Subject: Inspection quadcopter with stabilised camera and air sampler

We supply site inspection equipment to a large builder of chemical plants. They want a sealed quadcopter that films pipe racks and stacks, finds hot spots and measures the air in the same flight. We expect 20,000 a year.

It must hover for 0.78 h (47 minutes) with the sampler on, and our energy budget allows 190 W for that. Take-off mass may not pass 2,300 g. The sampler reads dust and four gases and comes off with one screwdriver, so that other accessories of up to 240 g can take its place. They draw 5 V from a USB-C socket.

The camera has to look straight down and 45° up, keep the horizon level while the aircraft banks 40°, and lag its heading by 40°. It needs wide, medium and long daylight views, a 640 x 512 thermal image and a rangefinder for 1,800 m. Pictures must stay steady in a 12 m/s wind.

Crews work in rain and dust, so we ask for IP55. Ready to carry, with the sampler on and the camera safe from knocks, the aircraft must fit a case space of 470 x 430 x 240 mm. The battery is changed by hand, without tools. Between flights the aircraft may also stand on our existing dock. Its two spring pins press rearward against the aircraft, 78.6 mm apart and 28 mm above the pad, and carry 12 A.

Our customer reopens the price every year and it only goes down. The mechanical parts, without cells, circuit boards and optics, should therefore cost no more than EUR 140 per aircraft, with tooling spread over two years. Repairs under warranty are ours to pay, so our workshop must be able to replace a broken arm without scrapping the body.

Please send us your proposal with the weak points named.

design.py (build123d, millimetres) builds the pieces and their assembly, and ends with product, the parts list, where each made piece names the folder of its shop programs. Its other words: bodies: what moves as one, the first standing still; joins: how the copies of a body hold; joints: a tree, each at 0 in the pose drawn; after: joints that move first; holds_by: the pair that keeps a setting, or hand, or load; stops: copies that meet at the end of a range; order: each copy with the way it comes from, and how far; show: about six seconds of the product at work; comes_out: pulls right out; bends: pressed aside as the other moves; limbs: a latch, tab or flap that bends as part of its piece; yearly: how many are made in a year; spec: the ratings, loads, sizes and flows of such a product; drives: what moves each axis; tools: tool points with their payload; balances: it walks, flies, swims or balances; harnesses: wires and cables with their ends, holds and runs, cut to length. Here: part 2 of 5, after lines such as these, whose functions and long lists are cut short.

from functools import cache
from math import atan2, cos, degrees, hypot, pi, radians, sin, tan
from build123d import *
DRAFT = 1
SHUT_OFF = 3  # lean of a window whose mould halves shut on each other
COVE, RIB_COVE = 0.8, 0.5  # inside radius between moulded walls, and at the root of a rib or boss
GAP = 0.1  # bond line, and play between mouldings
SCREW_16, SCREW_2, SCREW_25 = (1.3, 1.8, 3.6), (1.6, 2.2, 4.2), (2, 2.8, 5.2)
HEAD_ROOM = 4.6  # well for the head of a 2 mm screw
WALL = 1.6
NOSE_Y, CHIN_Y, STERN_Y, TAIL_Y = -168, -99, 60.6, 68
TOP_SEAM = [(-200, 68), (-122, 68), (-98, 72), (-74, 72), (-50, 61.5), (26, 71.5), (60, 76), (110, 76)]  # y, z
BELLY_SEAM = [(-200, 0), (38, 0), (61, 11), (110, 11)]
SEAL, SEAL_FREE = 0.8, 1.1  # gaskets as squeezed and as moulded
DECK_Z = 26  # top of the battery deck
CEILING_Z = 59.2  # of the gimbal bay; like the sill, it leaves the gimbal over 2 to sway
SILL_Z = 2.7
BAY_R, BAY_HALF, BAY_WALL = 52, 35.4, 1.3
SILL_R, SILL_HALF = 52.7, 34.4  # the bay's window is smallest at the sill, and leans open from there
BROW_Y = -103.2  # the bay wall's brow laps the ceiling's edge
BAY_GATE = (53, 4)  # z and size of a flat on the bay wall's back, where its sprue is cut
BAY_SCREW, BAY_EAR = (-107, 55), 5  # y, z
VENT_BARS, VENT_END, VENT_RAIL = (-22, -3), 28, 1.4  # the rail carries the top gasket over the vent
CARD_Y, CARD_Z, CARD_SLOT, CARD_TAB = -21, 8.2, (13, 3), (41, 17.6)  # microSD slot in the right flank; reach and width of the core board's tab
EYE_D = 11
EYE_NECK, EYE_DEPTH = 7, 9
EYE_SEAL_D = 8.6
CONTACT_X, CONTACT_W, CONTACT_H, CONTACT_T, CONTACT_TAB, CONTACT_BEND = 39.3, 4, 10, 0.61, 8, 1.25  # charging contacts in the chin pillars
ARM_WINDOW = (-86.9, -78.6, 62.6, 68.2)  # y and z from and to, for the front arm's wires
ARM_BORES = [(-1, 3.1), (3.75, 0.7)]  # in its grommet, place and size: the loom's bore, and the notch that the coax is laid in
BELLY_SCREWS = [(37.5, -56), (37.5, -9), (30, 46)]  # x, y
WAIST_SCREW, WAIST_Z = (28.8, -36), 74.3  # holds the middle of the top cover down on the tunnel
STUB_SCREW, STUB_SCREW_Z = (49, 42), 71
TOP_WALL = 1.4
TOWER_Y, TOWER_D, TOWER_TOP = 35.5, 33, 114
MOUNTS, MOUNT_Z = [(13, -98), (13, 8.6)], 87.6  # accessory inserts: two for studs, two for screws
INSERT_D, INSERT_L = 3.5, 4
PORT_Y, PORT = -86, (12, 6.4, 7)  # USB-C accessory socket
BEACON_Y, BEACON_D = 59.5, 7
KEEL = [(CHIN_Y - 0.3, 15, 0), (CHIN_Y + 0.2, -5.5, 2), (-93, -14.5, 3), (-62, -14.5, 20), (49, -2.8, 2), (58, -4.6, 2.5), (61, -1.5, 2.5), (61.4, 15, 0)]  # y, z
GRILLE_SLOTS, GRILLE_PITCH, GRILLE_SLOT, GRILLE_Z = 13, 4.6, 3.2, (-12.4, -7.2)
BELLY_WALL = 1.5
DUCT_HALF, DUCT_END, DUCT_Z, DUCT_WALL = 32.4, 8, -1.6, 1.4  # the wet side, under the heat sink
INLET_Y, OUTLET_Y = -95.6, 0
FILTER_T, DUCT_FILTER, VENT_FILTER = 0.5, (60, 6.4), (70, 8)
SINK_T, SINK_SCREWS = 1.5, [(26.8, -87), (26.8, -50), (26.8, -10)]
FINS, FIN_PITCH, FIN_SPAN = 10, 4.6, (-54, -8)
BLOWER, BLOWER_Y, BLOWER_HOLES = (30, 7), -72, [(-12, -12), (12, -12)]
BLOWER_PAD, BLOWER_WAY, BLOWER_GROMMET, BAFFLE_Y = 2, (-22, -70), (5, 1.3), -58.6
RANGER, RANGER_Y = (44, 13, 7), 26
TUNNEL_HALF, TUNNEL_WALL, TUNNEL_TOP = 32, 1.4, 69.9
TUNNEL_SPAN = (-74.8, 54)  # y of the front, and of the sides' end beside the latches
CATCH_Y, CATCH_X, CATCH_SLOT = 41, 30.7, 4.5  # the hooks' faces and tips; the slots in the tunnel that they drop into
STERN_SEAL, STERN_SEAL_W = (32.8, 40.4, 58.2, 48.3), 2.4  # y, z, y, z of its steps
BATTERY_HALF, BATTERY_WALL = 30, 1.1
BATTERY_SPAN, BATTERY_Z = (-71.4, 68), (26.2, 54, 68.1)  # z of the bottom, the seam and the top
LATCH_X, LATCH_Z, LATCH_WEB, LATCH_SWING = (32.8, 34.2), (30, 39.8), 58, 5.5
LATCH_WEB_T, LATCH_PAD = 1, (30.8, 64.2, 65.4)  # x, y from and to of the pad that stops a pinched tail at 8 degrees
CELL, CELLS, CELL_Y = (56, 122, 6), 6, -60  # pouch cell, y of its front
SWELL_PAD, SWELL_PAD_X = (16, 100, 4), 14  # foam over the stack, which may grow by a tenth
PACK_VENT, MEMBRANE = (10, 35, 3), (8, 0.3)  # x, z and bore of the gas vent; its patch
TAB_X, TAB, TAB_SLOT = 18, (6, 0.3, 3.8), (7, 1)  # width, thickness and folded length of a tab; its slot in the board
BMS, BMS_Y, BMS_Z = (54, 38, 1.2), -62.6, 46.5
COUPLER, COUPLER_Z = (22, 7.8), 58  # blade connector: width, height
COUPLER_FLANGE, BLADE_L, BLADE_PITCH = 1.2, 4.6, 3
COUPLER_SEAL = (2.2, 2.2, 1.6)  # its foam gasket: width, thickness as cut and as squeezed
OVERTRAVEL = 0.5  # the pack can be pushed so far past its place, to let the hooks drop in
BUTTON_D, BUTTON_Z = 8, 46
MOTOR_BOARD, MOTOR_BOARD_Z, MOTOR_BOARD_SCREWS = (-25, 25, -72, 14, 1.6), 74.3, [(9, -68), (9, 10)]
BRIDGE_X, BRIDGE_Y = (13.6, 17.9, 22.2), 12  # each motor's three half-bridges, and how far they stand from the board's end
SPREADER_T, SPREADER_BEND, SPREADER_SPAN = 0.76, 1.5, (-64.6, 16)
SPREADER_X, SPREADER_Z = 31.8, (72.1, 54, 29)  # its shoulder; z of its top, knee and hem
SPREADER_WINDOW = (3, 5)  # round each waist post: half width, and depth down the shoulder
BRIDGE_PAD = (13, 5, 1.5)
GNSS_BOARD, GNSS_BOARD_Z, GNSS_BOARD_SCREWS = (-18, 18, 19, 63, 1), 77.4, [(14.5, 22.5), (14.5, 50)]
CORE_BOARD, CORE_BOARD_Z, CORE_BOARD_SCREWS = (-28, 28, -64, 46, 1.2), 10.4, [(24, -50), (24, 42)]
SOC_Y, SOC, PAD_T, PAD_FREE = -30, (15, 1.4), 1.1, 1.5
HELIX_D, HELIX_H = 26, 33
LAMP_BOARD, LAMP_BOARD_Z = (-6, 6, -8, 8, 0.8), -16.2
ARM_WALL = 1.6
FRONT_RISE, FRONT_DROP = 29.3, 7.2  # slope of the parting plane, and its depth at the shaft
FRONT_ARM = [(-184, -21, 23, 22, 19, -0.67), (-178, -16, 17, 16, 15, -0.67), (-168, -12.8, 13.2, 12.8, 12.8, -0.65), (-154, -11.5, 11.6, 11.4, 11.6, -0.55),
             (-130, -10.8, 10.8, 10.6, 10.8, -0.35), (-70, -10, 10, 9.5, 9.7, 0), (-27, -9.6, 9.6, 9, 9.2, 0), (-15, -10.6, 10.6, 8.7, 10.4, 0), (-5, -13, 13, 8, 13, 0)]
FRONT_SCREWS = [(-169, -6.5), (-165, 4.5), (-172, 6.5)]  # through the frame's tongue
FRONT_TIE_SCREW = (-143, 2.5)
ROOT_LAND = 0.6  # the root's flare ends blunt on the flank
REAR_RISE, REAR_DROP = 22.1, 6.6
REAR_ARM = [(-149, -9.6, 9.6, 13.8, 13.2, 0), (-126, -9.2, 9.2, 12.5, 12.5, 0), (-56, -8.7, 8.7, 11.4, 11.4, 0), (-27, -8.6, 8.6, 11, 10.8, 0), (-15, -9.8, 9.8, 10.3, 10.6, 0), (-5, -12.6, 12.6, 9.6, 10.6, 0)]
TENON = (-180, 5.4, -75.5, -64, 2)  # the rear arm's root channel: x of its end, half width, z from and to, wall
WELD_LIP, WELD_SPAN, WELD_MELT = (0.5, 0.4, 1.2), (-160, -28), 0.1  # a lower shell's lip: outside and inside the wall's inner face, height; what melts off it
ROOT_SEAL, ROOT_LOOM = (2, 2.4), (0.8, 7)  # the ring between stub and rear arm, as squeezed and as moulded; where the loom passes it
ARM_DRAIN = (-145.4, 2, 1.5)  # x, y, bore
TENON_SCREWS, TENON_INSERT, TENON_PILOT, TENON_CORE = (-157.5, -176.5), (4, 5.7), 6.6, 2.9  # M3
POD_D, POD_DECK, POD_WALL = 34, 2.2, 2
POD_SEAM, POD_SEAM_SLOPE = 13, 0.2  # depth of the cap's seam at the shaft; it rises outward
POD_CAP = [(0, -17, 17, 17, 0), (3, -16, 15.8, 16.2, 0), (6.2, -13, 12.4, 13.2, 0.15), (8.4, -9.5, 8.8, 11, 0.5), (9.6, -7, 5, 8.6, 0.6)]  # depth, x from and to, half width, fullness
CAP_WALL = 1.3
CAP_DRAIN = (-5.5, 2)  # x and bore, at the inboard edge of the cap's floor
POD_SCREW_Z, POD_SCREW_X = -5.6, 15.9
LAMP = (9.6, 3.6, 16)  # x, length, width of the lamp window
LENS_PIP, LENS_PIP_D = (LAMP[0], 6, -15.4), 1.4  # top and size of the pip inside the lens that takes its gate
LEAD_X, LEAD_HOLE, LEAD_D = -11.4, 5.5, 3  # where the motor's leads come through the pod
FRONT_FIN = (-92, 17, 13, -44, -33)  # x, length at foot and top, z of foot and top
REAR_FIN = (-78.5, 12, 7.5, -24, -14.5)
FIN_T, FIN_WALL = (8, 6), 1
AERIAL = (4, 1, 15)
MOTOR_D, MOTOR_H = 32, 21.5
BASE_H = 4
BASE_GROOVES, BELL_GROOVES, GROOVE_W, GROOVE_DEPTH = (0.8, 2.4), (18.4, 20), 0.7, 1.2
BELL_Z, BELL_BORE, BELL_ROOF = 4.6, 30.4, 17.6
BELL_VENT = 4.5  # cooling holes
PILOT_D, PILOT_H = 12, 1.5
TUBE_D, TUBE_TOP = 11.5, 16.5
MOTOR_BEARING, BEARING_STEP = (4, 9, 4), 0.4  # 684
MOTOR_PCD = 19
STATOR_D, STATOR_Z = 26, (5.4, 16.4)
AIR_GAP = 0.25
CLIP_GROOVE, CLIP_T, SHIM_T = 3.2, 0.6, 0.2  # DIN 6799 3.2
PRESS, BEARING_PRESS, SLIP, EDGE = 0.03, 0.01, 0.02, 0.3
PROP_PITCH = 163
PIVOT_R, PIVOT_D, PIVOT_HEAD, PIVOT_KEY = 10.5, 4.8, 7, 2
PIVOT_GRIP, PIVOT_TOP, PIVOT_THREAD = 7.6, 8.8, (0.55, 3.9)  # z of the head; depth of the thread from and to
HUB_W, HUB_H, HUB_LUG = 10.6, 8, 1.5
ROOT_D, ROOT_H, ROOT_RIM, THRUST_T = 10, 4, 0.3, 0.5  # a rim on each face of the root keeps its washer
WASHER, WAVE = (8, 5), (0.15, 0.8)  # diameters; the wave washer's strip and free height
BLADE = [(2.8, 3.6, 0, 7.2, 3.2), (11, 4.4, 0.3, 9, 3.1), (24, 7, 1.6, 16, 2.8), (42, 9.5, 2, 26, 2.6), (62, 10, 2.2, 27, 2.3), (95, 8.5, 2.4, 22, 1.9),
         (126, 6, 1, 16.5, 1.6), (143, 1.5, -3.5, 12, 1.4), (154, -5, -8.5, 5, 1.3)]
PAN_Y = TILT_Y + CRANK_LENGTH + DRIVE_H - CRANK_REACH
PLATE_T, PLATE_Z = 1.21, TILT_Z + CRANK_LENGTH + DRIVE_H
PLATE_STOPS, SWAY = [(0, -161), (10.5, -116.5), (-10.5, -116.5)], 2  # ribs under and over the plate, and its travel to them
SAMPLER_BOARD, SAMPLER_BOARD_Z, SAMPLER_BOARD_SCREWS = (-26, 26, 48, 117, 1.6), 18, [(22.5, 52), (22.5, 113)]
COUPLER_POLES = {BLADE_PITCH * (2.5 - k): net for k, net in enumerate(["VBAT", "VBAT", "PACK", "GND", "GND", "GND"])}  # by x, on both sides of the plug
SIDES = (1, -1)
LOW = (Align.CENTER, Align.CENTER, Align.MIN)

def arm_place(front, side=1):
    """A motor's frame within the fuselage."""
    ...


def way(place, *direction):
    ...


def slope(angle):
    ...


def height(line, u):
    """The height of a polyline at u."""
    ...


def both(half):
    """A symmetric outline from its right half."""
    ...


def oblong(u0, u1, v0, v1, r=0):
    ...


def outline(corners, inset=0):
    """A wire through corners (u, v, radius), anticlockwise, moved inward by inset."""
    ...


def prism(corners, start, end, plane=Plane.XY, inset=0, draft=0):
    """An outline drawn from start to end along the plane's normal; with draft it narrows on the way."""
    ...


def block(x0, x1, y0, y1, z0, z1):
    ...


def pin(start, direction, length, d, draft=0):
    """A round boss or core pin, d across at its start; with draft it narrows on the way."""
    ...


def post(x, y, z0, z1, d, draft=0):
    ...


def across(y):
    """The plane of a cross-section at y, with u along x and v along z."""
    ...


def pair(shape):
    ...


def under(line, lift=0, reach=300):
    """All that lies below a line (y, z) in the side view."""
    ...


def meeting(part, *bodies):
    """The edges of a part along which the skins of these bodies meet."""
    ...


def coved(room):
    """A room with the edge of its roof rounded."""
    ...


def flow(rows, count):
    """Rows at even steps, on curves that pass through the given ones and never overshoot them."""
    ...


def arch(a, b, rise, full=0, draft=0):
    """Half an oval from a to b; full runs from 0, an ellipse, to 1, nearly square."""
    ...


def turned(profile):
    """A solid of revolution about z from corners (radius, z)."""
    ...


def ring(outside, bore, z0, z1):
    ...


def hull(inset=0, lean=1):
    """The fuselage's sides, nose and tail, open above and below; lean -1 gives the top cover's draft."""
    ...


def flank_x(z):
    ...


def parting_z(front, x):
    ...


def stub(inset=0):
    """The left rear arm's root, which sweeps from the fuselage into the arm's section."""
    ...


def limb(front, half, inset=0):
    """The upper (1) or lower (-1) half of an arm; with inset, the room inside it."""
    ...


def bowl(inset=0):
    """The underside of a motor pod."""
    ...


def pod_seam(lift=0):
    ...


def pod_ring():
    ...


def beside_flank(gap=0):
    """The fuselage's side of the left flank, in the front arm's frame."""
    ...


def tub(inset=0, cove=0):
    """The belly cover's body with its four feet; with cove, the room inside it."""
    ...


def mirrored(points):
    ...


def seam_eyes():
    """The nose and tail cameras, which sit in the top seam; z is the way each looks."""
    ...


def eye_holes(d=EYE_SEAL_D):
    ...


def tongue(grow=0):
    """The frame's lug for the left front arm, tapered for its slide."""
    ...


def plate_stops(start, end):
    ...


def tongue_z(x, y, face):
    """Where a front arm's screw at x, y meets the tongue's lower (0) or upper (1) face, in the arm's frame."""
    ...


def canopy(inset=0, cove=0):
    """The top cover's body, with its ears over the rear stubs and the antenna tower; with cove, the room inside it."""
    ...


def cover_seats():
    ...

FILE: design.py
def make_top_cover():
    with BuildPart() as inner:
        add([post(x, y, z, 95, HEAD_ROOM + 2.2, -DRAFT) for x, y, z in cover_seats()])
        add(plate_stops(PLATE_Z + PLATE_T + SWAY, 95))
        add([post(x, y, STUB_SCREW_Z + WALL, 95, SCREW_2[2], -DRAFT) for x, y in mirrored([STUB_SCREW])])
        add(prism(oblong(-PORT[0] / 2, PORT[0] / 2, PORT_Y - PORT[1] / 2, PORT_Y + PORT[1] / 2, 2), 84, 95, inset=-1.3, draft=-DRAFT))
        add(canopy(TOP_WALL / 2), mode=Mode.INTERSECT)
    with BuildPart() as cover:
        add(canopy())
        add(Pos(0, TOWER_Y) * turned([(0, 82.6), (TOWER_D / 2 + 4, 82.6), (TOWER_D / 2 + 1.8, 85), (TOWER_D / 2 + 0.8, 88), (0, 88)]))  # the tower's foot
        add(canopy(TOP_WALL, COVE), mode=Mode.SUBTRACT)
        add(under(TOP_SEAM, SEAL), mode=Mode.SUBTRACT)
        add(inner.part)
        add([post(x, y, MOUNT_Z - 1, MOUNT_Z - INSERT_L - 1.8, 2 * INSERT_D, DRAFT) + post(x, y, MOUNT_Z - 1, MOUNT_Z, 2 * INSERT_D, 10) for x, y in mirrored(MOUNTS)])
        add(post(0, BEACON_Y, 82.4, 84, BEACON_D + 4, 10))
        add([*(post(x, y, z + TOP_WALL, 95, HEAD_ROOM, -DRAFT) for x, y, z in cover_seats()),
             *(post(x, y, 60, 80, SCREW_2[1]) for x, y, _ in cover_seats()),
             *(post(x, y, 60, STUB_SCREW_Z + 6.5, SCREW_2[0]) for x, y in mirrored([STUB_SCREW])),
             *(post(x, y, MOUNT_Z + 1, MOUNT_Z - INSERT_L - 0.8, INSERT_D) for x, y in mirrored(MOUNTS)),
             prism(oblong(-PORT[0] / 2, PORT[0] / 2, PORT_Y - PORT[1] / 2, PORT_Y + PORT[1] / 2, 2), 80, 95, inset=-GAP / 2),
             post(0, BEACON_Y, 80, 90, BEACON_D + GAP), *eye_holes()], mode=Mode.SUBTRACT)
    return cover.part


@cache
def seam_gaskets():
    """The two lengths of the top seam's gasket, each with a ring for its two cameras."""
    with BuildPart() as strip:
        add([hull(0.15), *pair(stub(0.15) - arm_place(False) * block(REAR_ARM[0][0] - ROOT_SEAL[0], 0, -30, 30, -100, 0))])
        add([hull(WALL - 0.05), *pair(stub(WALL - 0.05))], mode=Mode.SUBTRACT)
        add(pair((stub(0.5) & block(0, 60, 12, VENT_END - 0.3, 60, 80)) - hull(WALL - 0.05)))  # roofs the pocket behind the vent
        add(under(TOP_SEAM, SEAL_FREE) - under(TOP_SEAM), mode=Mode.INTERSECT)
        add([place * post(0, 0, -WALL - 0.2, 0.2, EYE_SEAL_D) for place in seam_eyes()])
        add(eye_holes(EYE_NECK), mode=Mode.SUBTRACT)
    return strip.solids().sort_by(SortBy.VOLUME)


def make_top_gasket():
    with BuildPart() as gasket:
        add(seam_gaskets()[-1])
    return gasket.part


def make_tail_gasket():
    with BuildPart() as gasket:
        add(seam_gaskets()[-2])
    return gasket.part


def make_belly_gasket():
    rim = oblong(-flank_x(0) + 0.2, flank_x(0) - 0.2, CHIN_Y + 0.3, STERN_Y, 0.6)
    with BuildPart() as gasket:
        add(prism(rim, -5, 15))
        add(prism(rim, -5, 15, inset=1.4), mode=Mode.SUBTRACT)
        add(under(BELLY_SEAM) - under(BELLY_SEAM, -SEAL_FREE), mode=Mode.INTERSECT)
    return gasket.part


def keel_face(k, y=None, depth=0):
    """The plane of the belly's k-th side-view face, at y or at its middle; the normal points inward."""
    (y0, z0, _), (y1, z1, _) = KEEL[k:k + 2]
    y = (y0 + y1) / 2 if y is None else y
    return Plane((0, y, height([(y0, z0), (y1, z1)], y)), x_dir=(1, 0, 0), z_dir=(0, z0 - z1, y1 - y0)).offset(depth)


def duct():
    return oblong(-DUCT_HALF, DUCT_HALF, CHIN_Y + 1, DUCT_END, 2)


def make_belly_cover():
    slots = [(k - (GRILLE_SLOTS - 1) / 2) * GRILLE_PITCH for k in range(GRILLE_SLOTS)]
    window = oblong(-RANGER[0] / 2, RANGER[0] / 2, -RANGER[1] / 2, RANGER[1] / 2, 3)
    with BuildPart() as inner:
        add(prism(duct(), DUCT_Z, -20, draft=-0.5))
        add(prism(duct(), DUCT_Z + 1, -21, inset=DUCT_WALL, draft=0.5), mode=Mode.SUBTRACT)
        add(prism(oblong(0.5 - DUCT_HALF, DUCT_HALF - 0.5, BAFFLE_Y - 0.55, BAFFLE_Y + 0.55), DUCT_Z, -20, draft=-0.5)  # parts the blower's inlet from its outlet
            - prism(both([(BLOWER[0] / 2 + 0.2, DUCT_Z + SEAL - BLOWER_PAD - BLOWER[1] - 0.2, 0), (BLOWER[0] / 2 + 0.4, 0, 0)]), 0, 90, Plane.XZ))
        add([post(x, y, DUCT_Z + SEAL, -20, SCREW_2[2], -DRAFT) for x, y in mirrored(SINK_SCREWS)])
        add([post(x, y, 0, -20, HEAD_ROOM + 2.2, -DRAFT) for x, y in mirrored(BELLY_SCREWS)])
        add(tub(BELLY_WALL / 2), mode=Mode.INTERSECT)
    with BuildPart() as cover:
        add(tub())
        add(tub(BELLY_WALL, COVE), mode=Mode.SUBTRACT)
        add(under(BELLY_SEAM, -SEAL), mode=Mode.INTERSECT)
        add(inner.part)
        fillet(meeting(cover, inner.part, tub(BELLY_WALL, COVE)).filter_by_position(Axis.Y, INLET_Y, STERN_Y), RIB_COVE)
        add([*(prism(oblong(x - GRILLE_SLOT / 2, x + GRILLE_SLOT / 2, *GRILLE_Z, 0.6), 90, 102, Plane.XZ) for x in slots),
             *(prism(oblong(x - GRILLE_SLOT / 2, x + GRILLE_SLOT / 2, OUTLET_Y - 2.6, OUTLET_Y + 2.4, 0.6), -14, -3) for x in slots),
             Pos(0, RANGER_Y) * prism(window, -9, 0, inset=1.5),
             *(post(x, y, -WALL, -25, HEAD_ROOM, -DRAFT) for x, y in mirrored(BELLY_SCREWS)),
             *(post(x, y, -5, 1, SCREW_2[1]) for x, y in mirrored(BELLY_SCREWS)),
             *(post(x, y, 1, DUCT_Z - 4.6, SCREW_2[0]) for x, y in mirrored(SINK_SCREWS))], mode=Mode.SUBTRACT)
    return cover.part


def make_bay_wall():
    """The black, concave back of the gimbal bay, with a brow against the ceiling and an ear for each flank screw."""
    y, z = BAY_SCREW
    rim = both([(SILL_HALF - GAP, SILL_Z - 0.5, 0), (BAY_HALF - GAP, DECK_Z - 5, 0), (BAY_HALF - GAP, CEILING_Z, 1.5)])
    with BuildPart() as wall:
        add(post(0, PAN_Y, SILL_Z + GAP, CEILING_Z, 2 * (BAY_R + BAY_WALL) - GAP, -DRAFT))
        add(coved(post(0, PAN_Y, SILL_Z, 70, 2 * BAY_R - GAP, -DRAFT) & under([(-200, CEILING_Z + 0.4), (-60, CEILING_Z - 2)])), mode=Mode.SUBTRACT)
        add(block(-50, 50, BROW_Y, 0, 0, 70), mode=Mode.INTERSECT)
        add(pair(prism(oblong(BAY_HALF - BAY_EAR, BAY_HALF + 2, z - 2.6, CEILING_Z + 1, 0.6), -CHIN_Y - 9, 3 - y, Plane.XZ, draft=DRAFT) & post(0, PAN_Y, SILL_Z, 70, 2 * BAY_R + BAY_WALL, -DRAFT)))
        add(prism(rim, 70, 120, Plane.XZ).rotate(Axis((0, PAN_Y + BAY_R + 2.4, CEILING_Z), (1, 0, 0)), 0.6), mode=Mode.INTERSECT)
        add(pin((0, PAN_Y + BAY_R + BAY_WALL, BAY_GATE[0]), (0, 1, 0), 1.1, BAY_GATE[1], 5))
        add(pin((-50, y, z), (1, 0, 0), 100, SCREW_2[0]), mode=Mode.SUBTRACT)
    return wall.part


def bung(width, high, corner, flange):
    """A rubber plug for a window in the flank; its flange lies on z = 0."""
    with BuildPart() as part:
        for grow, amount in ((0.2, -WALL), (flange, 0.9)):
            with BuildSketch():
                RectangleRounded(width + grow, high + grow, corner + 0.1)
            extrude(amount=amount)
    return part.part


def make_arm_grommet():
    """Slid over a front arm's loom and pushed into the window from inside, with the coax laid in the notch at its end.."""
    (y0, y1, z0, z1), ((loom, loom_d), (coax_x, notch)) = ARM_WINDOW, ARM_BORES
    with BuildPart() as grommet:
        add(bung(y1 - y0, z1 - z0, 2, 0.8))
        add([post(loom, 0, -3, 2, loom_d), block(coax_x - notch / 2, 9, -notch / 2, notch / 2, -3, 2)], mode=Mode.SUBTRACT)
    return grommet.part


def make_card_cover():
    return bung(*CARD_SLOT, 1, 2)


def make_charging_contact():
    """An angle of strip: its face lies in the chin pillar and its tab takes the wire."""
    with BuildPart() as contact:
        with BuildSketch(Plane.YZ):
            add(Face(outline([(0, 0, CONTACT_BEND + CONTACT_T), (CONTACT_TAB, 0, 0), (CONTACT_TAB, CONTACT_T, 0), (CONTACT_T, CONTACT_T, CONTACT_BEND), (CONTACT_T, CONTACT_H, 0), (0, CONTACT_H, 0)])))
        extrude(amount=CONTACT_W / 2, both=True)
    return contact.part


def make_beacon_lens():
    r = BEACON_D / 2
    with BuildPart() as lens:
        add(turned([(r - 1.1, -2), (r, -2), (r, 0), (r + 1.2, 0), (r + 1.1, 0.9), (r - 0.8, 2.4), (0, 2.4), (0, 1.1), (r - 1.3, 1.1)]))
    return lens.part


# ---------------------------------------------------------------- cooling
def make_heat_sink(drilled=True):
    """Lid of the wet duct, fins down, with a pedestal that reaches the processor."""
    z = DUCT_Z + SEAL
    top = CORE_BOARD_Z - CORE_BOARD[4] - SOC[1] - PAD_T
    pedestal = oblong(-9.2, 9.2, SOC_Y - 9.2, SOC_Y + 9.2, 2)
    with BuildPart() as sink:
        add([prism(oblong(x - 1, x + 1, *FIN_SPAN, 0.8), z + 0.2, -13, draft=2) for x in ((k - (FINS - 1) / 2) * FIN_PITCH for k in range(FINS))])
        split(bisect_by=keel_face(3, depth=BELLY_WALL + 0.8))
        add(prism(oblong(-DUCT_HALF, DUCT_HALF, CHIN_Y + 1.9, DUCT_END, 2), z, z + SINK_T))
        add(prism(pedestal, z + SINK_T, top, draft=3))
        add([prism(oblong(x - 1.25, x + 1.25, SOC_Y - 7, SOC_Y + 7, 0.8), z - 0.1, top - 2, draft=4) for x in (-FIN_PITCH, 0, FIN_PITCH)], mode=Mode.SUBTRACT)
        add([post(x, BLOWER_Y + y, z, z - BLOWER_PAD, 5.4, 3) for x, y in BLOWER_HOLES])
        add(prism(oblong(-BLOWER[0] / 2, BLOWER[0] / 2, BAFFLE_Y - 1, BAFFLE_Y + 1, 0.6), z, z - BLOWER_PAD, draft=3))
        add([post(x, y, -5, 5, 2.6) for x, y in mirrored(SINK_SCREWS)] + [post(*BLOWER_WAY, -5, 5, BLOWER_GROMMET[0])], mode=Mode.SUBTRACT)
        if drilled:
            add([post(x, BLOWER_Y + y, -5, 5, 2) for x, y in BLOWER_HOLES], mode=Mode.SUBTRACT)  # M2
    return sink.part


def make_blower_grommet():
    (hole, bore), flange = BLOWER_GROMMET, 1
    with BuildPart() as grommet:
        add([post(0, 0, -SINK_T, 0, hole + 0.2), post(0, 0, 0, flange, hole + 2 * flange)])
        with BuildSketch(), Locations((hole / 2 - bore + 3, 0)):
            SlotOverall(6, bore)  # the lead is laid in once its plug has passed the hole
        extrude(amount=3, both=True, mode=Mode.SUBTRACT)
    return grommet.part


def make_duct_gasket():
    with BuildPart() as gasket:
        with BuildSketch():
            add(Face(outline(oblong(-DUCT_HALF, DUCT_HALF, CHIN_Y + 1.7, DUCT_END, 2))))
            offset(amount=-DUCT_WALL, mode=Mode.SUBTRACT)
        extrude(amount=SEAL_FREE)
    return gasket.part


def pad(length, width, thickness, corner=1):
    with BuildPart() as part:
        with BuildSketch():
            RectangleRounded(length, width, corner)
        extrude(amount=thickness)
    return part.part


def make_duct_filter():
    return pad(*DUCT_FILTER, FILTER_T)


def make_vent_filter():
    return pad(*VENT_FILTER, FILTER_T)


def make_thermal_pad():
    return pad(SOC[0], SOC[0], PAD_FREE)


def make_bridge_pad():
    return pad(*BRIDGE_PAD)


def spreader_line():
    """The heat spreader's outer face in section, from the left hem up to the shoulder."""
    top, knee, hem = SPREADER_Z
    return [*((flank_x(z) - WALL - GAP / 2, z) for z in (hem, knee)), (SPREADER_X, top)]


def spreader_holes():
    """For the motor board's rear posts."""
    return [(x, y, SCREW_2[2] + 0.6) for x, y in mirrored(MOTOR_BOARD_SCREWS[1:])]


def make_heat_spreader():
    """A saddle over the battery tunnel: it takes the bridges' heat past the vents and into both flanks, which stand in the rotors' wash."""
    ((x0, z0), (x1, z1), (x2, z2)), (front, rear), r = spreader_line(), SPREADER_SPAN, SPREADER_BEND + SPREADER_T
    shape, (reach, drop) = both([(x0 - (x1 - x0), z0 - (z1 - z0), 0), (x1, z1, r), (x2, z2, r)]), SPREADER_WINDOW
    with BuildPart() as spreader:
        add(prism(shape, -front, -rear, Plane.XZ))
        add([prism(shape, -front, -rear, Plane.XZ, SPREADER_T), block(-50, 50, front, rear, 0, z0)], mode=Mode.SUBTRACT)
        add([post(x, y, z2 - 2, z2 + 1, d) for x, y, d in spreader_holes()], mode=Mode.SUBTRACT)
        add(pair(Pos(*WAIST_SCREW, z2) * block(-reach, 10, -reach, reach, -drop, 1)), mode=Mode.SUBTRACT)
    return spreader.part


def make_processor():
    return pad(SOC[0], SOC[0], SOC[1], 0.3)


def make_blower():
    """Its back lies on z = 0; it draws from below and blows toward +y."""
    size, thick = BLOWER
    with BuildPart() as blower:
        add(Pos(0, 0, -thick) * pad(size, size, thick, 3))
        add([post(0, 0, -1, 1 - thick, 26), post(0, 0, -2, -thick, 19), block(-8, 13, 0, size, -1, 1 - thick)], mode=Mode.SUBTRACT)
        add([post(0, 0, -1, 1.5 - thick, 11), post(0, 0, -1.4, -2, 24)])
        with Locations((0, 0, -thick / 2)), PolarLocations(9.6, 17):
            Box(4.4, 0.5, 3.6, rotation=(0, 0, 30))
        with Locations(*BLOWER_HOLES):
            Hole(SCREW_2[1] / 2)
    return blower.part


# ---------------------------------------------------------------- battery
def tunnel(inset=0):
    top = TUNNEL_TOP - inset
    with BuildPart() as body:
        add(prism(both([(TUNNEL_HALF - inset, DECK_Z - inset, 0), (TUNNEL_HALF - 0.45 - inset, top, 3 - inset)]), 90, -80, Plane.XZ))
        add(prism([(TUNNEL_SPAN[0] + inset, 20, 0), (79 + inset, 20, 0), (79 + inset, 80, 0), (TUNNEL_SPAN[0] + 0.6 + inset, 80, 0)], -50, 50, Plane.YZ), mode=Mode.INTERSECT)
        fillet(body.faces().sort_by(Axis.Y)[0].edges().sort_by(Axis.Z)[1:], COVE + TUNNEL_WALL - inset)
    return body.part


def tail_y(z):
    """The inside of the frame's tail wall."""
    return TAIL_Y - WALL - (TOP_SEAM[0][1] - z) * slope(DRAFT)


def tunnel_mouth(grow=0):
    """Ends the tunnel against the tail wall, and steps its sides back for the battery's latches."""
    end, (_, low, step, high) = TUNNEL_SPAN[1], STERN_SEAL
    step, tail = step + STERN_SEAL_W + 0.2, tail_y(high) - GAP / 2
    return prism([(end, 20, 0), (90, 20, 0), (90, 90, 0), (tail + 0.73, 90, 0), (tail, high - 0.2, 0), (step, high - 0.2, 0), (step - 0.2, low - 0.2, 0), (end + 0.4, low - 0.2, 0)], -50, 50, Plane.YZ, -grow)


def catch_slots():
    return prism(oblong(CATCH_Y - CATCH_SLOT, CATCH_Y, 20, STERN_SEAL[1] - 0.2), -50, 50, Plane.YZ)


def stern_seal(side):
    """Closes the gap between tunnel and flank round a latch; as moulded it is a sixth thicker than that gap."""
    (y0, z0, y1, z1), w = STERN_SEAL, STERN_SEAL_W
    tail, top = tail_y(z1), z1 + w + 1
    inner, outer = [TUNNEL_HALF, TUNNEL_HALF - 0.45 * (top - DECK_Z) / (TUNNEL_TOP - DECK_Z)], [flank_x(z) - WALL + 0.8 for z in (DECK_Z, top)]
    with BuildPart() as seal:
        add(prism([(y0, DECK_Z, 0), (y0 + w, DECK_Z, 0), (y0 + w, z0, 0.5), (y1 + w, z0, 1), (y1 + w, z1, 0.5), (tail, z1, 0), (tail, z1 + w, 0), (y1, z1 + w, 2), (y1, z0 + w, 0.5), (y0, z0 + w, 2)], 30, 40, Plane.YZ))
        add(prism([(inner[0], DECK_Z, 0), (outer[0], DECK_Z, COVE), (outer[1], top, 0), (inner[1], top, 0)], 0, -80, Plane.XZ), mode=Mode.INTERSECT)
        if side < 0:
            mirror(about=Plane.YZ, mode=Mode.REPLACE)
    return seal.part


def make_left_stern_seal():
    return stern_seal(1)


def make_right_stern_seal():
    return stern_seal(-1)


def coupler(grow=0):
    return oblong(-COUPLER[0] / 2 - grow, COUPLER[0] / 2 + grow, COUPLER_Z - COUPLER[1] / 2 - grow, COUPLER_Z + COUPLER[1] / 2 + grow, 1)


def make_battery_tunnel():
    """Parts the wet battery bay from the electronics, and carries the upper boards."""
    front = TUNNEL_SPAN[0]
    stands = [(x, y, MOTOR_BOARD_Z) for x, y in mirrored(MOTOR_BOARD_SCREWS)] + [(x, y, GNSS_BOARD_Z - GNSS_BOARD[4]) for x, y in mirrored(GNSS_BOARD_SCREWS)] + cover_seats()[-2:]
    with BuildPart() as part:
        add(tunnel())
        add(pair(prism(oblong(BRIDGE_X[1] - 0.5, BRIDGE_X[1] + 0.5, *SPREADER_SPAN), SPREADER_Z[0] - SPREADER_T, TUNNEL_TOP - 0.3, draft=-DRAFT)))  # they hold the spreader off the roof
        add([post(x, y, z, TUNNEL_TOP - 1.3, SCREW_2[2], -DRAFT) for x, y, z in stands])
        roof = part.faces().sort_by(SortBy.AREA).filter_by_position(Axis.Z, TUNNEL_TOP - GAP, TUNNEL_TOP + GAP)[-1]
        fillet([edge for wire in roof.inner_wires() for edge in wire.edges()], RIB_COVE)
        add(tunnel(TUNNEL_WALL), mode=Mode.SUBTRACT)
        add([tunnel_mouth(), catch_slots()], mode=Mode.SUBTRACT)
        add([post(x, y, z + 1, max(z - 5.6, TUNNEL_TOP - 0.6), SCREW_2[0]) for x, y, z in stands], mode=Mode.SUBTRACT)
        add(prism(coupler(GAP / 2), -front - 4, 2 - front, Plane.XZ), mode=Mode.SUBTRACT)
    return part.part


def battery_half(end, inset=0):
    """The case from its seam to the bottom or the top."""
    seam = BATTERY_Z[1]
    with BuildPart() as half:
        add(prism(oblong(-BATTERY_HALF, BATTERY_HALF, *BATTERY_SPAN, 2.6), seam, end + (inset if end < seam else -inset), inset=inset, draft=0.6))
        fillet(half.edges().group_by(Axis.Z)[0 if end < seam else -1], 1.6 - inset)
    return half.part


def lid_guides():
    """On the inside of the case's left and end walls, at the seam; x points out through the wall."""
    (front, rear), seam, w = BATTERY_SPAN, BATTERY_Z[1], BATTERY_WALL
    return [*(Pos(BATTERY_HALF - w, y, seam) for y in (front + 4.5, rear - 4.5)), Pos(17, front + w, seam) * Rot(0, 0, -90), Pos(17, rear - w, seam) * Rot(0, 0, 90)]


def lid_guide():
    """A rib whose tip lines the lid up for welding."""
    floor = BATTERY_Z[0] + BATTERY_WALL - 0.3 - BATTERY_Z[1]
    return prism(oblong(-1.9, 0.3, -0.55, 0.55), 1.2, floor, draft=-0.5) - block(-GAP, 1, -1, 1, -0.2, 2) - block(0.2, 1, -1, 1, floor, 0)


def stern_holes():
    """In the pack's back: x, z and bore for the button and the gas vent."""
    return [(0, BUTTON_Z, BUTTON_D + GAP), PACK_VENT]


def make_battery_case():
    (inner, outer), (low, high) = LATCH_X, LATCH_Z
    tip, face, web = CATCH_Y - CATCH_SLOT + 0.6, CATCH_Y - GAP / 2 - (high - low) * slope(0.5), LATCH_WEB_T / 2
    stop, stop_from, stop_to = LATCH_PAD
    latch = [(inner - 0.2, tip, 0), (outer - 0.5, tip, 0), (outer, LATCH_WEB, 0), (outer, 62, 0), (outer + 0.8, 62.8, 0), (outer + 0.8, 67.5, 0), (inner, 67.5, 0),
             (inner, stop_to, 0), (stop, stop_to, 0), (stop, stop_from, 0), (inner, stop_from, 0), (inner, LATCH_WEB + web, 0.4), (BATTERY_HALF - 0.3, LATCH_WEB + web, 0.5), (BATTERY_HALF - 0.8, LATCH_WEB + 3 * web, 0),
             (BATTERY_HALF - 0.8, LATCH_WEB - 3 * web, 0), (BATTERY_HALF - 0.3, LATCH_WEB - web, 0.5), (inner, LATCH_WEB - web, 0.4), (inner - 0.3, face, 0), (CATCH_X, face, 0), (CATCH_X, face - 0.9, 0)]
    with BuildPart() as case:
        add(battery_half(BATTERY_Z[0]))
        add(pair(prism(latch, low, high, draft=-0.5)))  # rockers: a press on the tail lifts the hook
        add(battery_half(BATTERY_Z[0], BATTERY_WALL), mode=Mode.SUBTRACT)
        add([rib for place in lid_guides() for rib in pair(place * lid_guide())])
        add([pin((x, BATTERY_SPAN[1] - 3, z), (0, 1, 0), 6, d) for x, z, d in stern_holes()], mode=Mode.SUBTRACT)
    return case.part


def make_battery_lid():
    with BuildPart() as lid:
        add(battery_half(BATTERY_Z[2]))
        add(battery_half(BATTERY_Z[2], BATTERY_WALL), mode=Mode.SUBTRACT)
        add(prism(both([(COUPLER[0] / 2 + 0.3, BATTERY_Z[1] - 1, 0), (COUPLER[0] / 2 + GAP, COUPLER_Z + COUPLER[1] / 2 + GAP, 1)]), 68, 76, Plane.XZ), mode=Mode.SUBTRACT)
    return lid.part


def make_cell():
    (width, length, thick), (tab, foil, fold) = CELL, TAB
    with BuildPart() as cell:
        Box(width, length, thick, align=(Align.CENTER, Align.MIN, Align.CENTER))
        fillet(cell.edges().filter_by(Axis.Y), 1.5)
        with Locations(*mirrored([(TAB_X, 0)])):
            Box(tab, CELL_Y - BMS_Y + BMS[2], foil, align=(Align.CENTER, Align.MAX, Align.CENTER))
        with Locations(*((x, y, -foil / 2) for x, y in mirrored([(TAB_X, BMS_Y - BMS[2] - CELL_Y)]))):
            Box(tab, foil, fold, align=(Align.CENTER, Align.MAX, Align.MIN))  # passed through the board, folded and welded on its outer face
    return cell.part

def make_swell_pad():
    return pad(*SWELL_PAD)


def make_vent_membrane():
    with BuildPart() as patch:
        Cylinder(MEMBRANE[0] / 2, MEMBRANE[1], align=LOW)
    return patch.part


def coupler_blades(stations):
    """The six blades, or their slots, through stations (distance behind the pack's front, growth of the section)."""
    return [Solid.make_loft([across(BATTERY_SPAN[0] + y) * outline(oblong(x - 0.4, x + 0.4, COUPLER_Z - 2, COUPLER_Z + 2), -grow) for y, grow in stations], True) for x in COUPLER_POLES]


def make_battery_socket():
    with BuildPart() as socket:
        add(prism(coupler(), BMS[2] - BMS_Y, -BATTERY_SPAN[0], Plane.XZ))
        add(coupler_blades([(0, 0.6), (0.9, 0), (BLADE_L + 2 * OVERTRAVEL, 0)]), mode=Mode.SUBTRACT)
    return socket.part


def make_battery_plug():
    """Its flange bears on the inside of the tunnel's front wall, and is the pack's end stop."""
    with BuildPart() as plug:
        add(prism(coupler(), OVERTRAVEL - BATTERY_SPAN[0], 5.5 - TUNNEL_SPAN[0], Plane.XZ))
        add(prism(coupler(COUPLER_FLANGE), OVERTRAVEL - BATTERY_SPAN[0], COUPLER_SEAL[2] - BATTERY_SPAN[0], Plane.XZ))
        add(coupler_blades([(-1, 0), (BLADE_L - 0.6, 0), (BLADE_L, -0.25)]))
    return plug.part


def make_coupler_gasket():
    """Round the plug's flange; the latched battery squeezes it."""
    width, thickness, _ = COUPLER_SEAL
    inside = [size + 2 * COUPLER_FLANGE for size in COUPLER]
    with BuildPart() as gasket:
        with BuildSketch():
            RectangleRounded(inside[0] + 2 * width, inside[1] + 2 * width, 1 + width)
            RectangleRounded(*inside, 1, mode=Mode.SUBTRACT)
        extrude(amount=thickness)
    return gasket.part


def make_power_button():
    with BuildPart() as button:
        add(turned([(0, -4), (BUTTON_D / 2, -4), (BUTTON_D / 2, 0), (5, 0), (5, 0.5), (3.2, 0.5), (3, 0.9), (0, 0.9)]))
    return button.part


# ---------------------------------------------------------------- boards and sensors
def board(size, screws, hole=SCREW_2[1]):
    x0, x1, y0, y1, thick = size
    with BuildPart() as part:
        with BuildSketch():
            add(Face(outline(oblong(x0, x1, y0, y1, 2))))
            for place in screws:
                with Locations(place):
                    Circle(hole / 2, mode=Mode.SUBTRACT)
        extrude(amount=thick)
    return part.part


def make_motor_board():
    return board(MOTOR_BOARD, mirrored(MOTOR_BOARD_SCREWS))


def make_core_board():
    """A tab carries the card socket out to the flank."""
    reach, width = CARD_TAB
    with BuildPart() as part:
        add(board(CORE_BOARD, mirrored(CORE_BOARD_SCREWS)))
        add(prism(oblong(0, reach, CARD_Y - width / 2, CARD_Y + width / 2, 1), 0, CORE_BOARD[4]))
        fillet([edge for edge in part.edges().filter_by(Axis.Z) if abs(edge.center().X - CORE_BOARD[1]) < GAP and abs(edge.center().Y - CARD_Y) < width], 1)
    return part.part


def make_satellite_board():
    return board(GNSS_BOARD, mirrored(GNSS_BOARD_SCREWS))


def make_battery_board():
    with BuildPart() as part:
        add(board((-BMS[0] / 2, BMS[0] / 2, -BMS[1] / 2, BMS[1] / 2, BMS[2]), []))
        with BuildSketch(), Locations(*mirrored([(TAB_X, z - BMS_Z) for z in CELL_Z])):
            SlotOverall(*TAB_SLOT)
        extrude(amount=BMS[2], mode=Mode.SUBTRACT)
    return part.part


def make_lamp_board():
    return board(LAMP_BOARD, [])


def make_sampler_board():
    return board(SAMPLER_BOARD, mirrored(SAMPLER_BOARD_SCREWS))


def make_satellite_antenna():
    with BuildPart() as antenna:
        Cylinder(HELIX_D / 2, HELIX_H, align=LOW)
        chamfer(antenna.edges().sort_by(Axis.Z)[-1], 1.5)
    return antenna.part


def make_fisheye_camera():
    with BuildPart() as camera:
        add(turned([(0, -EYE_DEPTH), (EYE_NECK / 2, -EYE_DEPTH), (EYE_NECK / 2, 0), (EYE_D / 2, 0), (EYE_D / 2, 0.9), (4.6, 0.9), (2.9, 0.3), (0, 0.3)]))
        with Locations((0, 0, -1.8)):
            Sphere(3.2)
    return camera.part


def make_downward_sensor():
    """Stereo pair, infrared ranger and landing lamp on one housing, whose face lies on z = 0."""
    with BuildPart() as sensor:
        add(pad(*RANGER, 3))
        add([post(x, 0, 0, -1.1, d) for x, d in ((-15.5, 8), (-5.5, 6), (4.5, 8), (15.5, 8))])
    return sensor.part


def make_accessory_socket():
    with BuildPart() as socket:
        add(Pos(0, 0, -PORT[2]) * pad(*PORT, 2))
        with BuildSketch():
            SlotOverall(8.34, 2.56)  # USB-C receptacle
            Rectangle(6.69, 0.7, mode=Mode.SUBTRACT)
        extrude(amount=-6.2, mode=Mode.SUBTRACT)
    return socket.part


# ---------------------------------------------------------------- arms
def fin_outline(front, z, inset=0):
    """The fin's section at height z, about its own middle."""
    _, foot, top, z0, z1 = FRONT_FIN if front else REAR_FIN
    share = (z - z0) / (z1 - z0)
    length, thick = foot + (top - foot) * share, FIN_T[0] + (FIN_T[1] - FIN_T[0]) * share
    return outline(oblong(-length / 2, length / 2, -thick / 2, thick / 2, 0.36 * thick), inset)


def fin_body(front, z0, z1, inset=0):
    x = (FRONT_FIN if front else REAR_FIN)[0]
    return Solid.make_loft([Pos(x, 0, z) * fin_outline(front, z, inset) for z in (z0, z1)], True)


def fin(front):
    _, _, _, foot, top = FRONT_FIN if front else REAR_FIN
    with BuildPart() as part:
        add(fin_body(front, foot, top))
        chamfer(part.edges().group_by(Axis.Z)[-1], 0.5)
        add(fin_body(front, foot - 1, top - FIN_WALL - 0.2, FIN_WALL), mode=Mode.SUBTRACT)
    return part.part


def make_front_fin():
    return fin(True)


def make_rear_fin():
    return fin(False)


def front_bosses():
    """Each screw of a front arm: x, y, z where the lower shell's boss ends and z where the arm's begins."""
    x, y = FRONT_TIE_SCREW
    return [*((u, v, tongue_z(u, v, 0), tongue_z(u, v, 1)) for u, v in FRONT_SCREWS), (x, y, parting_z(True, x) - 3, parting_z(True, x) - 3)]


def motor_screws():
    return [(place.position.X, place.position.Y) for place in PolarLocations(MOTOR_PCD / 2, 4, 45).local_locations]


def root_face(half):
    """The face of a front arm's half that looks at the flank."""
    inward = way(arm_place(True).inverse(), -1, 0, 0)
    return half.faces().filter_by(GeomType.PLANE).filter_by(lambda face: face.normal_at().get_angle(inward) < 2 * DRAFT).sort_by(SortBy.AREA)[-1]


def root_land(half):
    """Carries that face straight on to the flank, along the parting plane."""
    along = way(arm_place(True).inverse(), -1, 0, 0).project_to_plane(parting_plane(True, FRONT_DROP))
    return Solid.extrude(root_face(half), along * (2 * ROOT_LAND)) - beside_flank(GAP / 2)


@cache
def arm(front):
    """The left arm's upper shell with its motor pod and the fin's plinth."""
    fin_x, _, _, foot, _ = FRONT_FIN if front else REAR_FIN
    base = parting_z(front, fin_x) + 2
    half = (FRONT_ARM if front else REAR_ARM)[-2][2] - 0.3
    notch = block(-20, -8, -half, half, -25, 0).split(parting_plane(front, 0.1), Keep.BOTTOM)  # opens the pod to the arm
    with BuildPart() as part:
        add(limb(front, 1) & block(-250, -11.5, -50, 50, -200, -0.4))
        add([pod_ring() - notch, fin_body(front, base, foot).split(parting_plane(front, 1)), fin_body(front, foot - 0.5, foot + 1.5, FIN_WALL + GAP / 2)])
        add([limb(front, 1, ARM_WALL) & block(-250, -10.5, -50, 50, -200, -POD_DECK - 0.1), fin_body(front, base - 1, foot - 0.8, ARM_WALL)], mode=Mode.SUBTRACT)
        add(coved(post(0, 0, -POD_DECK, -25, POD_D - 2 * POD_WALL - 0.5, -1.5)), mode=Mode.SUBTRACT)
        add(weld_lips(front, room=GAP), mode=Mode.SUBTRACT)
        if front:
            add(post(x, y, high - 0.5 * (low != high), high + 25, SCREW_2[2], -DRAFT) - roof_of(front) for x, y, low, high in front_bosses())
            add(beside_flank(GAP / 2 + ROOT_LAND), mode=Mode.SUBTRACT)
            add(root_land(part))
            add([arm_place(True).inverse() * tongue(), *(post(x, y, high - 1, low + 9, SCREW_2[0]) for x, y, low, high in front_bosses())], mode=Mode.SUBTRACT)
        with BuildSketch():
            Circle(PILOT_D / 2 + GAP / 2)
            with Locations(*motor_screws()):
                Circle(1.6)
            with Locations((LEAD_X, 0)):
                SlotOverall(7, LEAD_D + 0.8, rotation=90)
        extrude(amount=-POD_DECK - 0.2, mode=Mode.SUBTRACT)
        add([block(fin_x - AERIAL[0] / 2 - GAP, fin_x + AERIAL[0] / 2 + GAP, -AERIAL[1] / 2, AERIAL[1] / 2 + GAP, foot - 2, foot + 3),
             pin((12, 0, POD_SCREW_Z), (1, 0, 0), 8, SCREW_16[1]), pin((POD_SCREW_X, 0, POD_SCREW_Z), (1, 0, 0), 3, 3.5)], mode=Mode.SUBTRACT)
    return part.part


def parting_plane(front, lift=0):
    return Plane((0, 0, parting_z(front, 0) + lift), x_dir=(0, 1, 0), z_dir=(-slope(FRONT_RISE if front else REAR_RISE), 0, 1))


@cache
def roof_of(front, half=1):
    """What lies beyond the middle of the upper (1) or lower (-1) shell's wall, near the root."""
    return block(-200, -120, -30, 30, -160, -40).split(parting_plane(front, half * 0.5), Keep.TOP if half > 0 else Keep.BOTTOM) - limb(front, half, ARM_WALL / 2)


def shell_end(grow=0):
    """The pod and its cap, against which a lower shell ends."""
    r, knee = (POD_D + 0.2 + grow) / 2, -POD_SEAM - 2.8
    return [Pos(0, 0, -grow) * bowl(), turned([(0, -25), (r, -25), (r, knee), (r + (5 - knee) * slope(SHUT_OFF), 5), (0, 5)]).split(pod_seam(-0.05 - grow))]


def weld_lips(front, melt=0, room=0):
    """The shear joint along both seams: a lip of the lower shell, which stands in a rebate of the arm and is welded there by ultrasound. With melt, as moulded."""
    (outside, inside, high), lips = WELD_LIP, []
    rows = [row for row in flow(FRONT_ARM if front else REAR_ARM, 20 if front else 12) if WELD_SPAN[0] < row[0] < WELD_SPAN[1]]
    section = [(0.1, -4.5), (outside + melt + 0.03, -0.6), (outside + melt, high + room), (-inside, high + room), (-inside - 0.1, -4.5)]
    for side, edge in ((-1, 1), (1, 2)):
        seam = [(row[0] + row[5] * row[edge] + 1.2 * (k == 0), abs(row[edge]) - ARM_WALL) for k, row in enumerate(rows)]
        lips.append(Solid.make_loft([Wire.make_polygon([(x, side * (y + u), parting_z(front, x) + v) for u, v in section]) for x, y in seam], True))
    return lips


def tenon():
    """The rear arm's root channel, which is screwed down on two posts in the stub."""
    (end, half, low, high, wall), mouth = TENON, REAR_ARM[0][0]
    return (prism(oblong(end, mouth + 5, -half, half), high, low, draft=DRAFT).split(Plane((mouth + 0.5, 0, high), z_dir=(-1, 0, -slope(DRAFT)))),
            prism(oblong(end - 2, mouth + 4, wall - half, half - wall), high + 1, low + wall, draft=DRAFT))


@cache
def arm_shell(front, melt=0):
    """The left arm's lower shell; the rear one carries the tenon."""
    with BuildPart() as part:
        add(limb(front, -1) - limb(front, -1, ARM_WALL))
        add(shell_end(), mode=Mode.SUBTRACT)
        add(part.solids().sort_by(SortBy.VOLUME)[-1], mode=Mode.REPLACE)
        add(weld_lips(front, melt))
        if front:
            add(post(x, y, low + 0.5 * (low != high), low - 35, HEAD_ROOM + 1.8, -0.5) - roof_of(front, -1) - arm_place(True).inverse() * tongue(1.5) for x, y, low, high in front_bosses())
            add([beside_flank(GAP / 2 + ROOT_LAND), arm_place(True).inverse() * tongue()], mode=Mode.SUBTRACT)
            add(root_land(part))
            add([hole for x, y, low, _ in front_bosses() for hole in (post(x, y, low - ARM_WALL, low - 40, HEAD_ROOM - 0.4, -0.5), post(x, y, low - 3, low + 2, SCREW_2[1]))], mode=Mode.SUBTRACT)
        else:
            (_, half, low, high, wall), mouth, (bar, channel) = TENON, REAR_ARM[0][0], tenon()
            add(limb(front, -1, ARM_WALL / 2) & prism(oblong(mouth - 1, mouth + 2.2, -20, 20), parting_z(front, mouth) - 0.1, -90, draft=-DRAFT))  # bulkhead
            split(bisect_by=Plane((mouth + 0.02, 0, parting_z(front, mouth)), z_dir=(1, 0, slope(0.7))))
            add(bar)
            add(prism(oblong(mouth + 0.3, mouth + 14, y - wall / 2, y + wall / 2), high - 0.2, -90, inset=0.14, draft=-0.7) - roof_of(front, -1) for y in (wall / 2 - half, half - wall / 2))  # ribs
            add([channel, post(*ARM_DRAIN[:2], low, low - 10, ARM_DRAIN[2]), *(post(x, 0, low - 1, low + 3, 3.2) for x in TENON_SCREWS)], mode=Mode.SUBTRACT)
    return part.part


def root_notch():
    """Where the coax passes a root seal: on top of the tenon's wall."""
    _, half, _, high, wall = TENON
    return wall / 2 - half, high - parting_z(False, REAR_ARM[0][0] - ROOT_SEAL[0] / 2) + ARM_BORES[1][1] / 2


def make_root_seal():
    """Slid over a rear arm's tenon and leads, it shuts the whole section between arm and stub; the coax is laid in a notch."""
    (mouth, y0, y1, below, above, _), (_, half, low, high, wall) = REAR_ARM[0], TENON
    seam, (_, loom_d), (_, notch) = parting_z(False, mouth - ROOT_SEAL[0] / 2), *ARM_BORES
    a, b, taper = Vector(y0, 0), Vector(y1, 0), (high - low) * slope(DRAFT)
    with BuildPart() as seal:
        with BuildSketch():
            add(Face(Wire([arch(b, a, Vector(0, above), 0.1, 2), arch(a, b, Vector(0, -below), 0.1, 2)])))
            with Locations((0, -seam)):
                add(Face(outline(both([(half - taper, low, 0), (half, high, 0), (half - wall, high, 0), (half - wall - taper, low + wall, 0)]))), mode=Mode.SUBTRACT)
            with Locations(ROOT_LOOM):
                Circle(loom_d / 2, mode=Mode.SUBTRACT)
            with Locations(root_notch()):
                Rectangle(notch, notch + GAP, mode=Mode.SUBTRACT)
        extrude(amount=ROOT_SEAL[1] / 2, both=True)
    return seal.part


def handed(shape, side):
    with BuildPart() as part:
        add(shape)
        if side < 0:
            mirror(about=Plane.XZ, mode=Mode.REPLACE)
    return part.part


def make_front_left_arm():
    return handed(arm(True), 1)


def make_front_right_arm():
    return handed(arm(True), -1)


def make_rear_left_arm():
    return handed(arm(False), 1)


def make_rear_right_arm():
    return handed(arm(False), -1)


def make_front_left_shell():
    return handed(arm_shell(True), 1)


def make_front_right_shell():
    return handed(arm_shell(True), -1)


def make_rear_left_shell():
    return handed(arm_shell(False), 1)


def make_rear_right_shell():
    return handed(arm_shell(False), -1)


def lamp_window(inset=0):
    x, length, width = LAMP
    return prism(oblong(x - length / 2, x + length / 2, -width / 2, width / 2, 1.5), -30, -POD_SEAM, inset=inset)


def make_pod_cap():
    tab, floor = POD_D / 2 - POD_WALL - 0.35, -POD_SEAM - POD_CAP[-1][0]
    with BuildPart() as inner:
        add([prism(oblong(tab - 3.1, tab, -2.1, 2.1, 0.6), -POD_DECK - 0.8, -25, draft=-0.5), *(prism(oblong(-4, 4, y - 0.55, y + 0.55, 0.4), LAMP_BOARD_Z - LAMP_BOARD[4], -25, draft=-DRAFT) for y in (-6.6, 6.6))])
        add([prism(oblong(-2, 2, y - 0.6, y + 0.6, 0.4), 2 - POD_SEAM, -25, draft=-0.5) for y in (0.5 - tab, tab - 0.5)])  # locating lugs
        add(block(-30, 30, -30, 30, -40, 0).split(pod_seam(-0.3), Keep.BOTTOM) - bowl(CAP_WALL / 2), mode=Mode.SUBTRACT)
    with BuildPart() as cap:
        add(bowl() - bowl(CAP_WALL))
        add(inner.part)
        add([lamp_window(), pin((8, 0, POD_SCREW_Z), (1, 0, 0), 10, SCREW_16[0])], mode=Mode.SUBTRACT)
        add(post(CAP_DRAIN[0], 0, floor + 2 * CAP_WALL, floor - 1, CAP_DRAIN[1], DRAFT), mode=Mode.SUBTRACT)
    return cap.part


def make_lamp_lens():
    with BuildPart() as lens:
        add(bowl() - bowl(CAP_WALL))
        add(lamp_window(0.75 * GAP), mode=Mode.INTERSECT)
        add(post(*LENS_PIP, LENS_PIP[2] - 3.4, LENS_PIP_D, -3))
    return lens.part


def make_link_antenna():
    with BuildPart() as strip:
        Box(*AERIAL)
    return strip.part


# ---------------------------------------------------------------- motors
def grooved(r, grooves):
    return [p for z in grooves for p in ((r, z), (r - GROOVE_DEPTH, z), (r - GROOVE_DEPTH, z + GROOVE_W), (r, z + GROOVE_W))]


def bearing_bore(bearing, low, high):
    """From the top down: two seats with a step between them."""
    seat, width = (bearing[1] - BEARING_PRESS) / 2, bearing[2]
    return [(seat + 0.2, high), (seat, high - 0.2), (seat, high - width), (seat - BEARING_STEP, high - width), (seat - BEARING_STEP, low + width), (seat, low + width), (seat, low + 0.2), (seat + 0.2, low)]


def make_motor_base():
    r, pilot, tube = MOTOR_D / 2, PILOT_D / 2, (TUBE_D - SLIP) / 2
    with BuildPart() as base:
        add(turned([(pilot - EDGE, -PILOT_H), (pilot, EDGE - PILOT_H), (pilot, 0), (r, 0), *grooved(r, BASE_GROOVES), (r, BASE_H), (tube + 1, BASE_H), (tube + 1, STATOR_Z[0]),
                    (tube, STATOR_Z[0]), (tube, TUBE_TOP - EDGE), (tube - EDGE, TUBE_TOP), *bearing_bore(MOTOR_BEARING, -PILOT_H, TUBE_TOP)]))
        with Locations(*motor_screws()):
            Hole(1.5)  # M3
        with Locations((LEAD_X, 0)):
            Hole(LEAD_HOLE / 2)
    return base.part


def make_motor_grommet():
    return ring(LEAD_HOLE - GAP / 2, LEAD_D, 0, BASE_H)


def bell_vents():
    return [Rot(0, 0, side * angle) * Pos(PIVOT_R - 0.5, 0) for angle in (55, 90, 125) for side in SIDES]


def make_motor_bell():
    r, bore, hole = MOTOR_D / 2, (BELL_BORE + SLIP) / 2, MOTOR_BEARING[0] / 2
    with BuildPart() as bell:
        add(turned([(bore + 0.2, BELL_Z), (r, BELL_Z), *grooved(r, BELL_GROOVES), (r, MOTOR_H - EDGE), (r - EDGE, MOTOR_H), (hole, MOTOR_H), (hole, BELL_ROOF), (bore, BELL_ROOF), (bore, BELL_Z + 0.2)]))
        with Locations(*mirrored([(PIVOT_R, 0)])):
            Hole(1.5)  # M3, for the blade pins
        add([post(x, 0, MOTOR_H + 1, MOTOR_H - PIVOT_THREAD[0], 3.1) for x in (-PIVOT_R, PIVOT_R)], mode=Mode.SUBTRACT)  # room for their necks
        with Locations(*bell_vents()):
            Hole(BELL_VENT / 2)
    return bell.part


def make_motor_shaft():
    r, groove, clip = MOTOR_BEARING[0] / 2, CLIP_GROOVE / 2, -PILOT_H - SHIM_T
    end, top, seat = clip - 1.8, MOTOR_H + 2, r + PRESS / 2
    with BuildPart() as shaft:
        add(turned([(0, end), (r - EDGE, end), (r, end + EDGE), (r, clip - CLIP_T - 0.1), (groove, clip - CLIP_T - 0.1), (groove, clip), (r, clip), (r, TUBE_TOP), (r + 0.7, TUBE_TOP),
                    (r + 0.7, BELL_ROOF), (seat, BELL_ROOF), (seat, top - EDGE), (seat - EDGE, top), (0, top)]))
    return shaft.part


def wound_stator(outside, bore, low, high, overhang):
    """Twelve teeth with their coils."""
    with BuildPart() as stator:
        add(ring(outside, bore, low, high))
        add(ring(outside - 2, bore + 3.4, low - overhang, high + overhang))
        with Locations((0, 0, (low + high) / 2)), PolarLocations(outside / 2, 12):
            Box(outside - bore - 3, 0.8, high - low + 3, mode=Mode.SUBTRACT)
    return stator.part


def magnet_ring(outside, bore, low, high):
    """Fourteen poles on their carrier."""
    with BuildPart() as magnets:
        add(ring(outside, bore, low, high))
        with Locations((0, 0, (low + high) / 2)), PolarLocations(bore / 2, 14):
            Box(outside - bore - 1.4, 0.7, high - low + 1, mode=Mode.SUBTRACT)
    return magnets.part


def make_motor_stator():
    return wound_stator(STATOR_D, TUBE_D, *STATOR_Z, 0.7)


def make_motor_magnets():
    return magnet_ring(BELL_BORE, STATOR_D + 2 * AIR_GAP, STATOR_Z[0], BELL_ROOF)


def inner_ring(bearing):
    bore, outside, width = bearing
    return ring(bore + 0.32 * (outside - bore), bore, 0, width)


def outer_ring(bearing):
    """With its balls and shields."""
    bore, outside, width = bearing
    inside, land = (bore + 0.32 * (outside - bore)) / 2 + 0.05, outside / 2 - 0.15 * (outside - bore)
    return turned([(land, 0), (outside / 2, 0), (outside / 2, width), (land, width), (land, width - 0.3), (inside, width - 0.3), (inside, 0.3), (land, 0.3)])


def make_motor_bearing_inner():
    return inner_ring(MOTOR_BEARING)


def make_motor_bearing_outer():
    return outer_ring(MOTOR_BEARING)


def make_motor_shim():
    return ring(5.6, MOTOR_BEARING[0] + 0.05, 0, SHIM_T)


def make_motor_clip():
    with BuildPart() as clip:
        with BuildSketch():
            Circle(3.5)
            Circle(CLIP_GROOVE / 2, mode=Mode.SUBTRACT)
            Polygon((0, -1.2), (4, -1.6), (4, 1.6), (0, 1.2), align=None, mode=Mode.SUBTRACT)
        extrude(amount=CLIP_T)
    return clip.part


# ---------------------------------------------------------------- propellers
def hub_slot():
    """Flared at the fork's tips, to lead the blade in."""
    throat, tip, length = PIVOT_R - ROOT_D / 2 - 0.6, PIVOT_R + WASHER[0] / 2, 30
    low = HUB_LUG - (tip - throat) * slope(0.6)
    lower = [(throat, HUB_LUG, 0), (tip, low, 0), (tip + 1.5, low - 0.4, 0), (throat + length, low - 0.7, 0)]
    return prism([*lower, *((x, HUB_H - z, 0) for x, z, _ in reversed(lower))], -10, 10, Plane.XZ)


def make_propeller_hub():
    """A fork at each end for a blade's root; the shaft's end centres it."""
    reach = PIVOT_R + HUB_W / 2
    with BuildPart() as hub:
        add(prism(oblong(-reach, reach, -HUB_W / 2, HUB_W / 2, HUB_W / 2 - 0.6), 0, HUB_H, draft=DRAFT))
        fillet(hub.edges().group_by(Axis.Z)[-1], 0.6)
        add(pair(hub_slot()), mode=Mode.SUBTRACT)
        add([post(0, 0, -1, 3, MOTOR_BEARING[0] + GAP), post(0, 0, 2.2, HUB_H + 1, 6.4, -DRAFT)], mode=Mode.SUBTRACT)
        add([hole for x in (-PIVOT_R, PIVOT_R) for hole in (post(x, 0, -1, HUB_H, PIVOT_D + 1.5 * GAP), post(x, 0, PIVOT_GRIP, HUB_H + 1, PIVOT_HEAD + 3 * GAP))], mode=Mode.SUBTRACT)
    return hub.part


def blade_chords():
    """Leading edge, trailing edge and thickness at each station; the twist follows the pitch and fades out toward the root."""
    rows = [(x, lead, lift, chord, thick, degrees(atan2(PROP_PITCH, 2 * pi * (x + PIVOT_R))) * min(max(x - BLADE[1][0], 0) / (BLADE[3][0] - BLADE[1][0]), 1)) for x, lead, lift, chord, thick in BLADE]
    return [(Vector(x, lead, lift), Vector(x, lead - chord * cos(radians(twist)), lift - chord * sin(radians(twist))), thick) for x, lead, lift, chord, thick, twist in flow(rows, 16)]
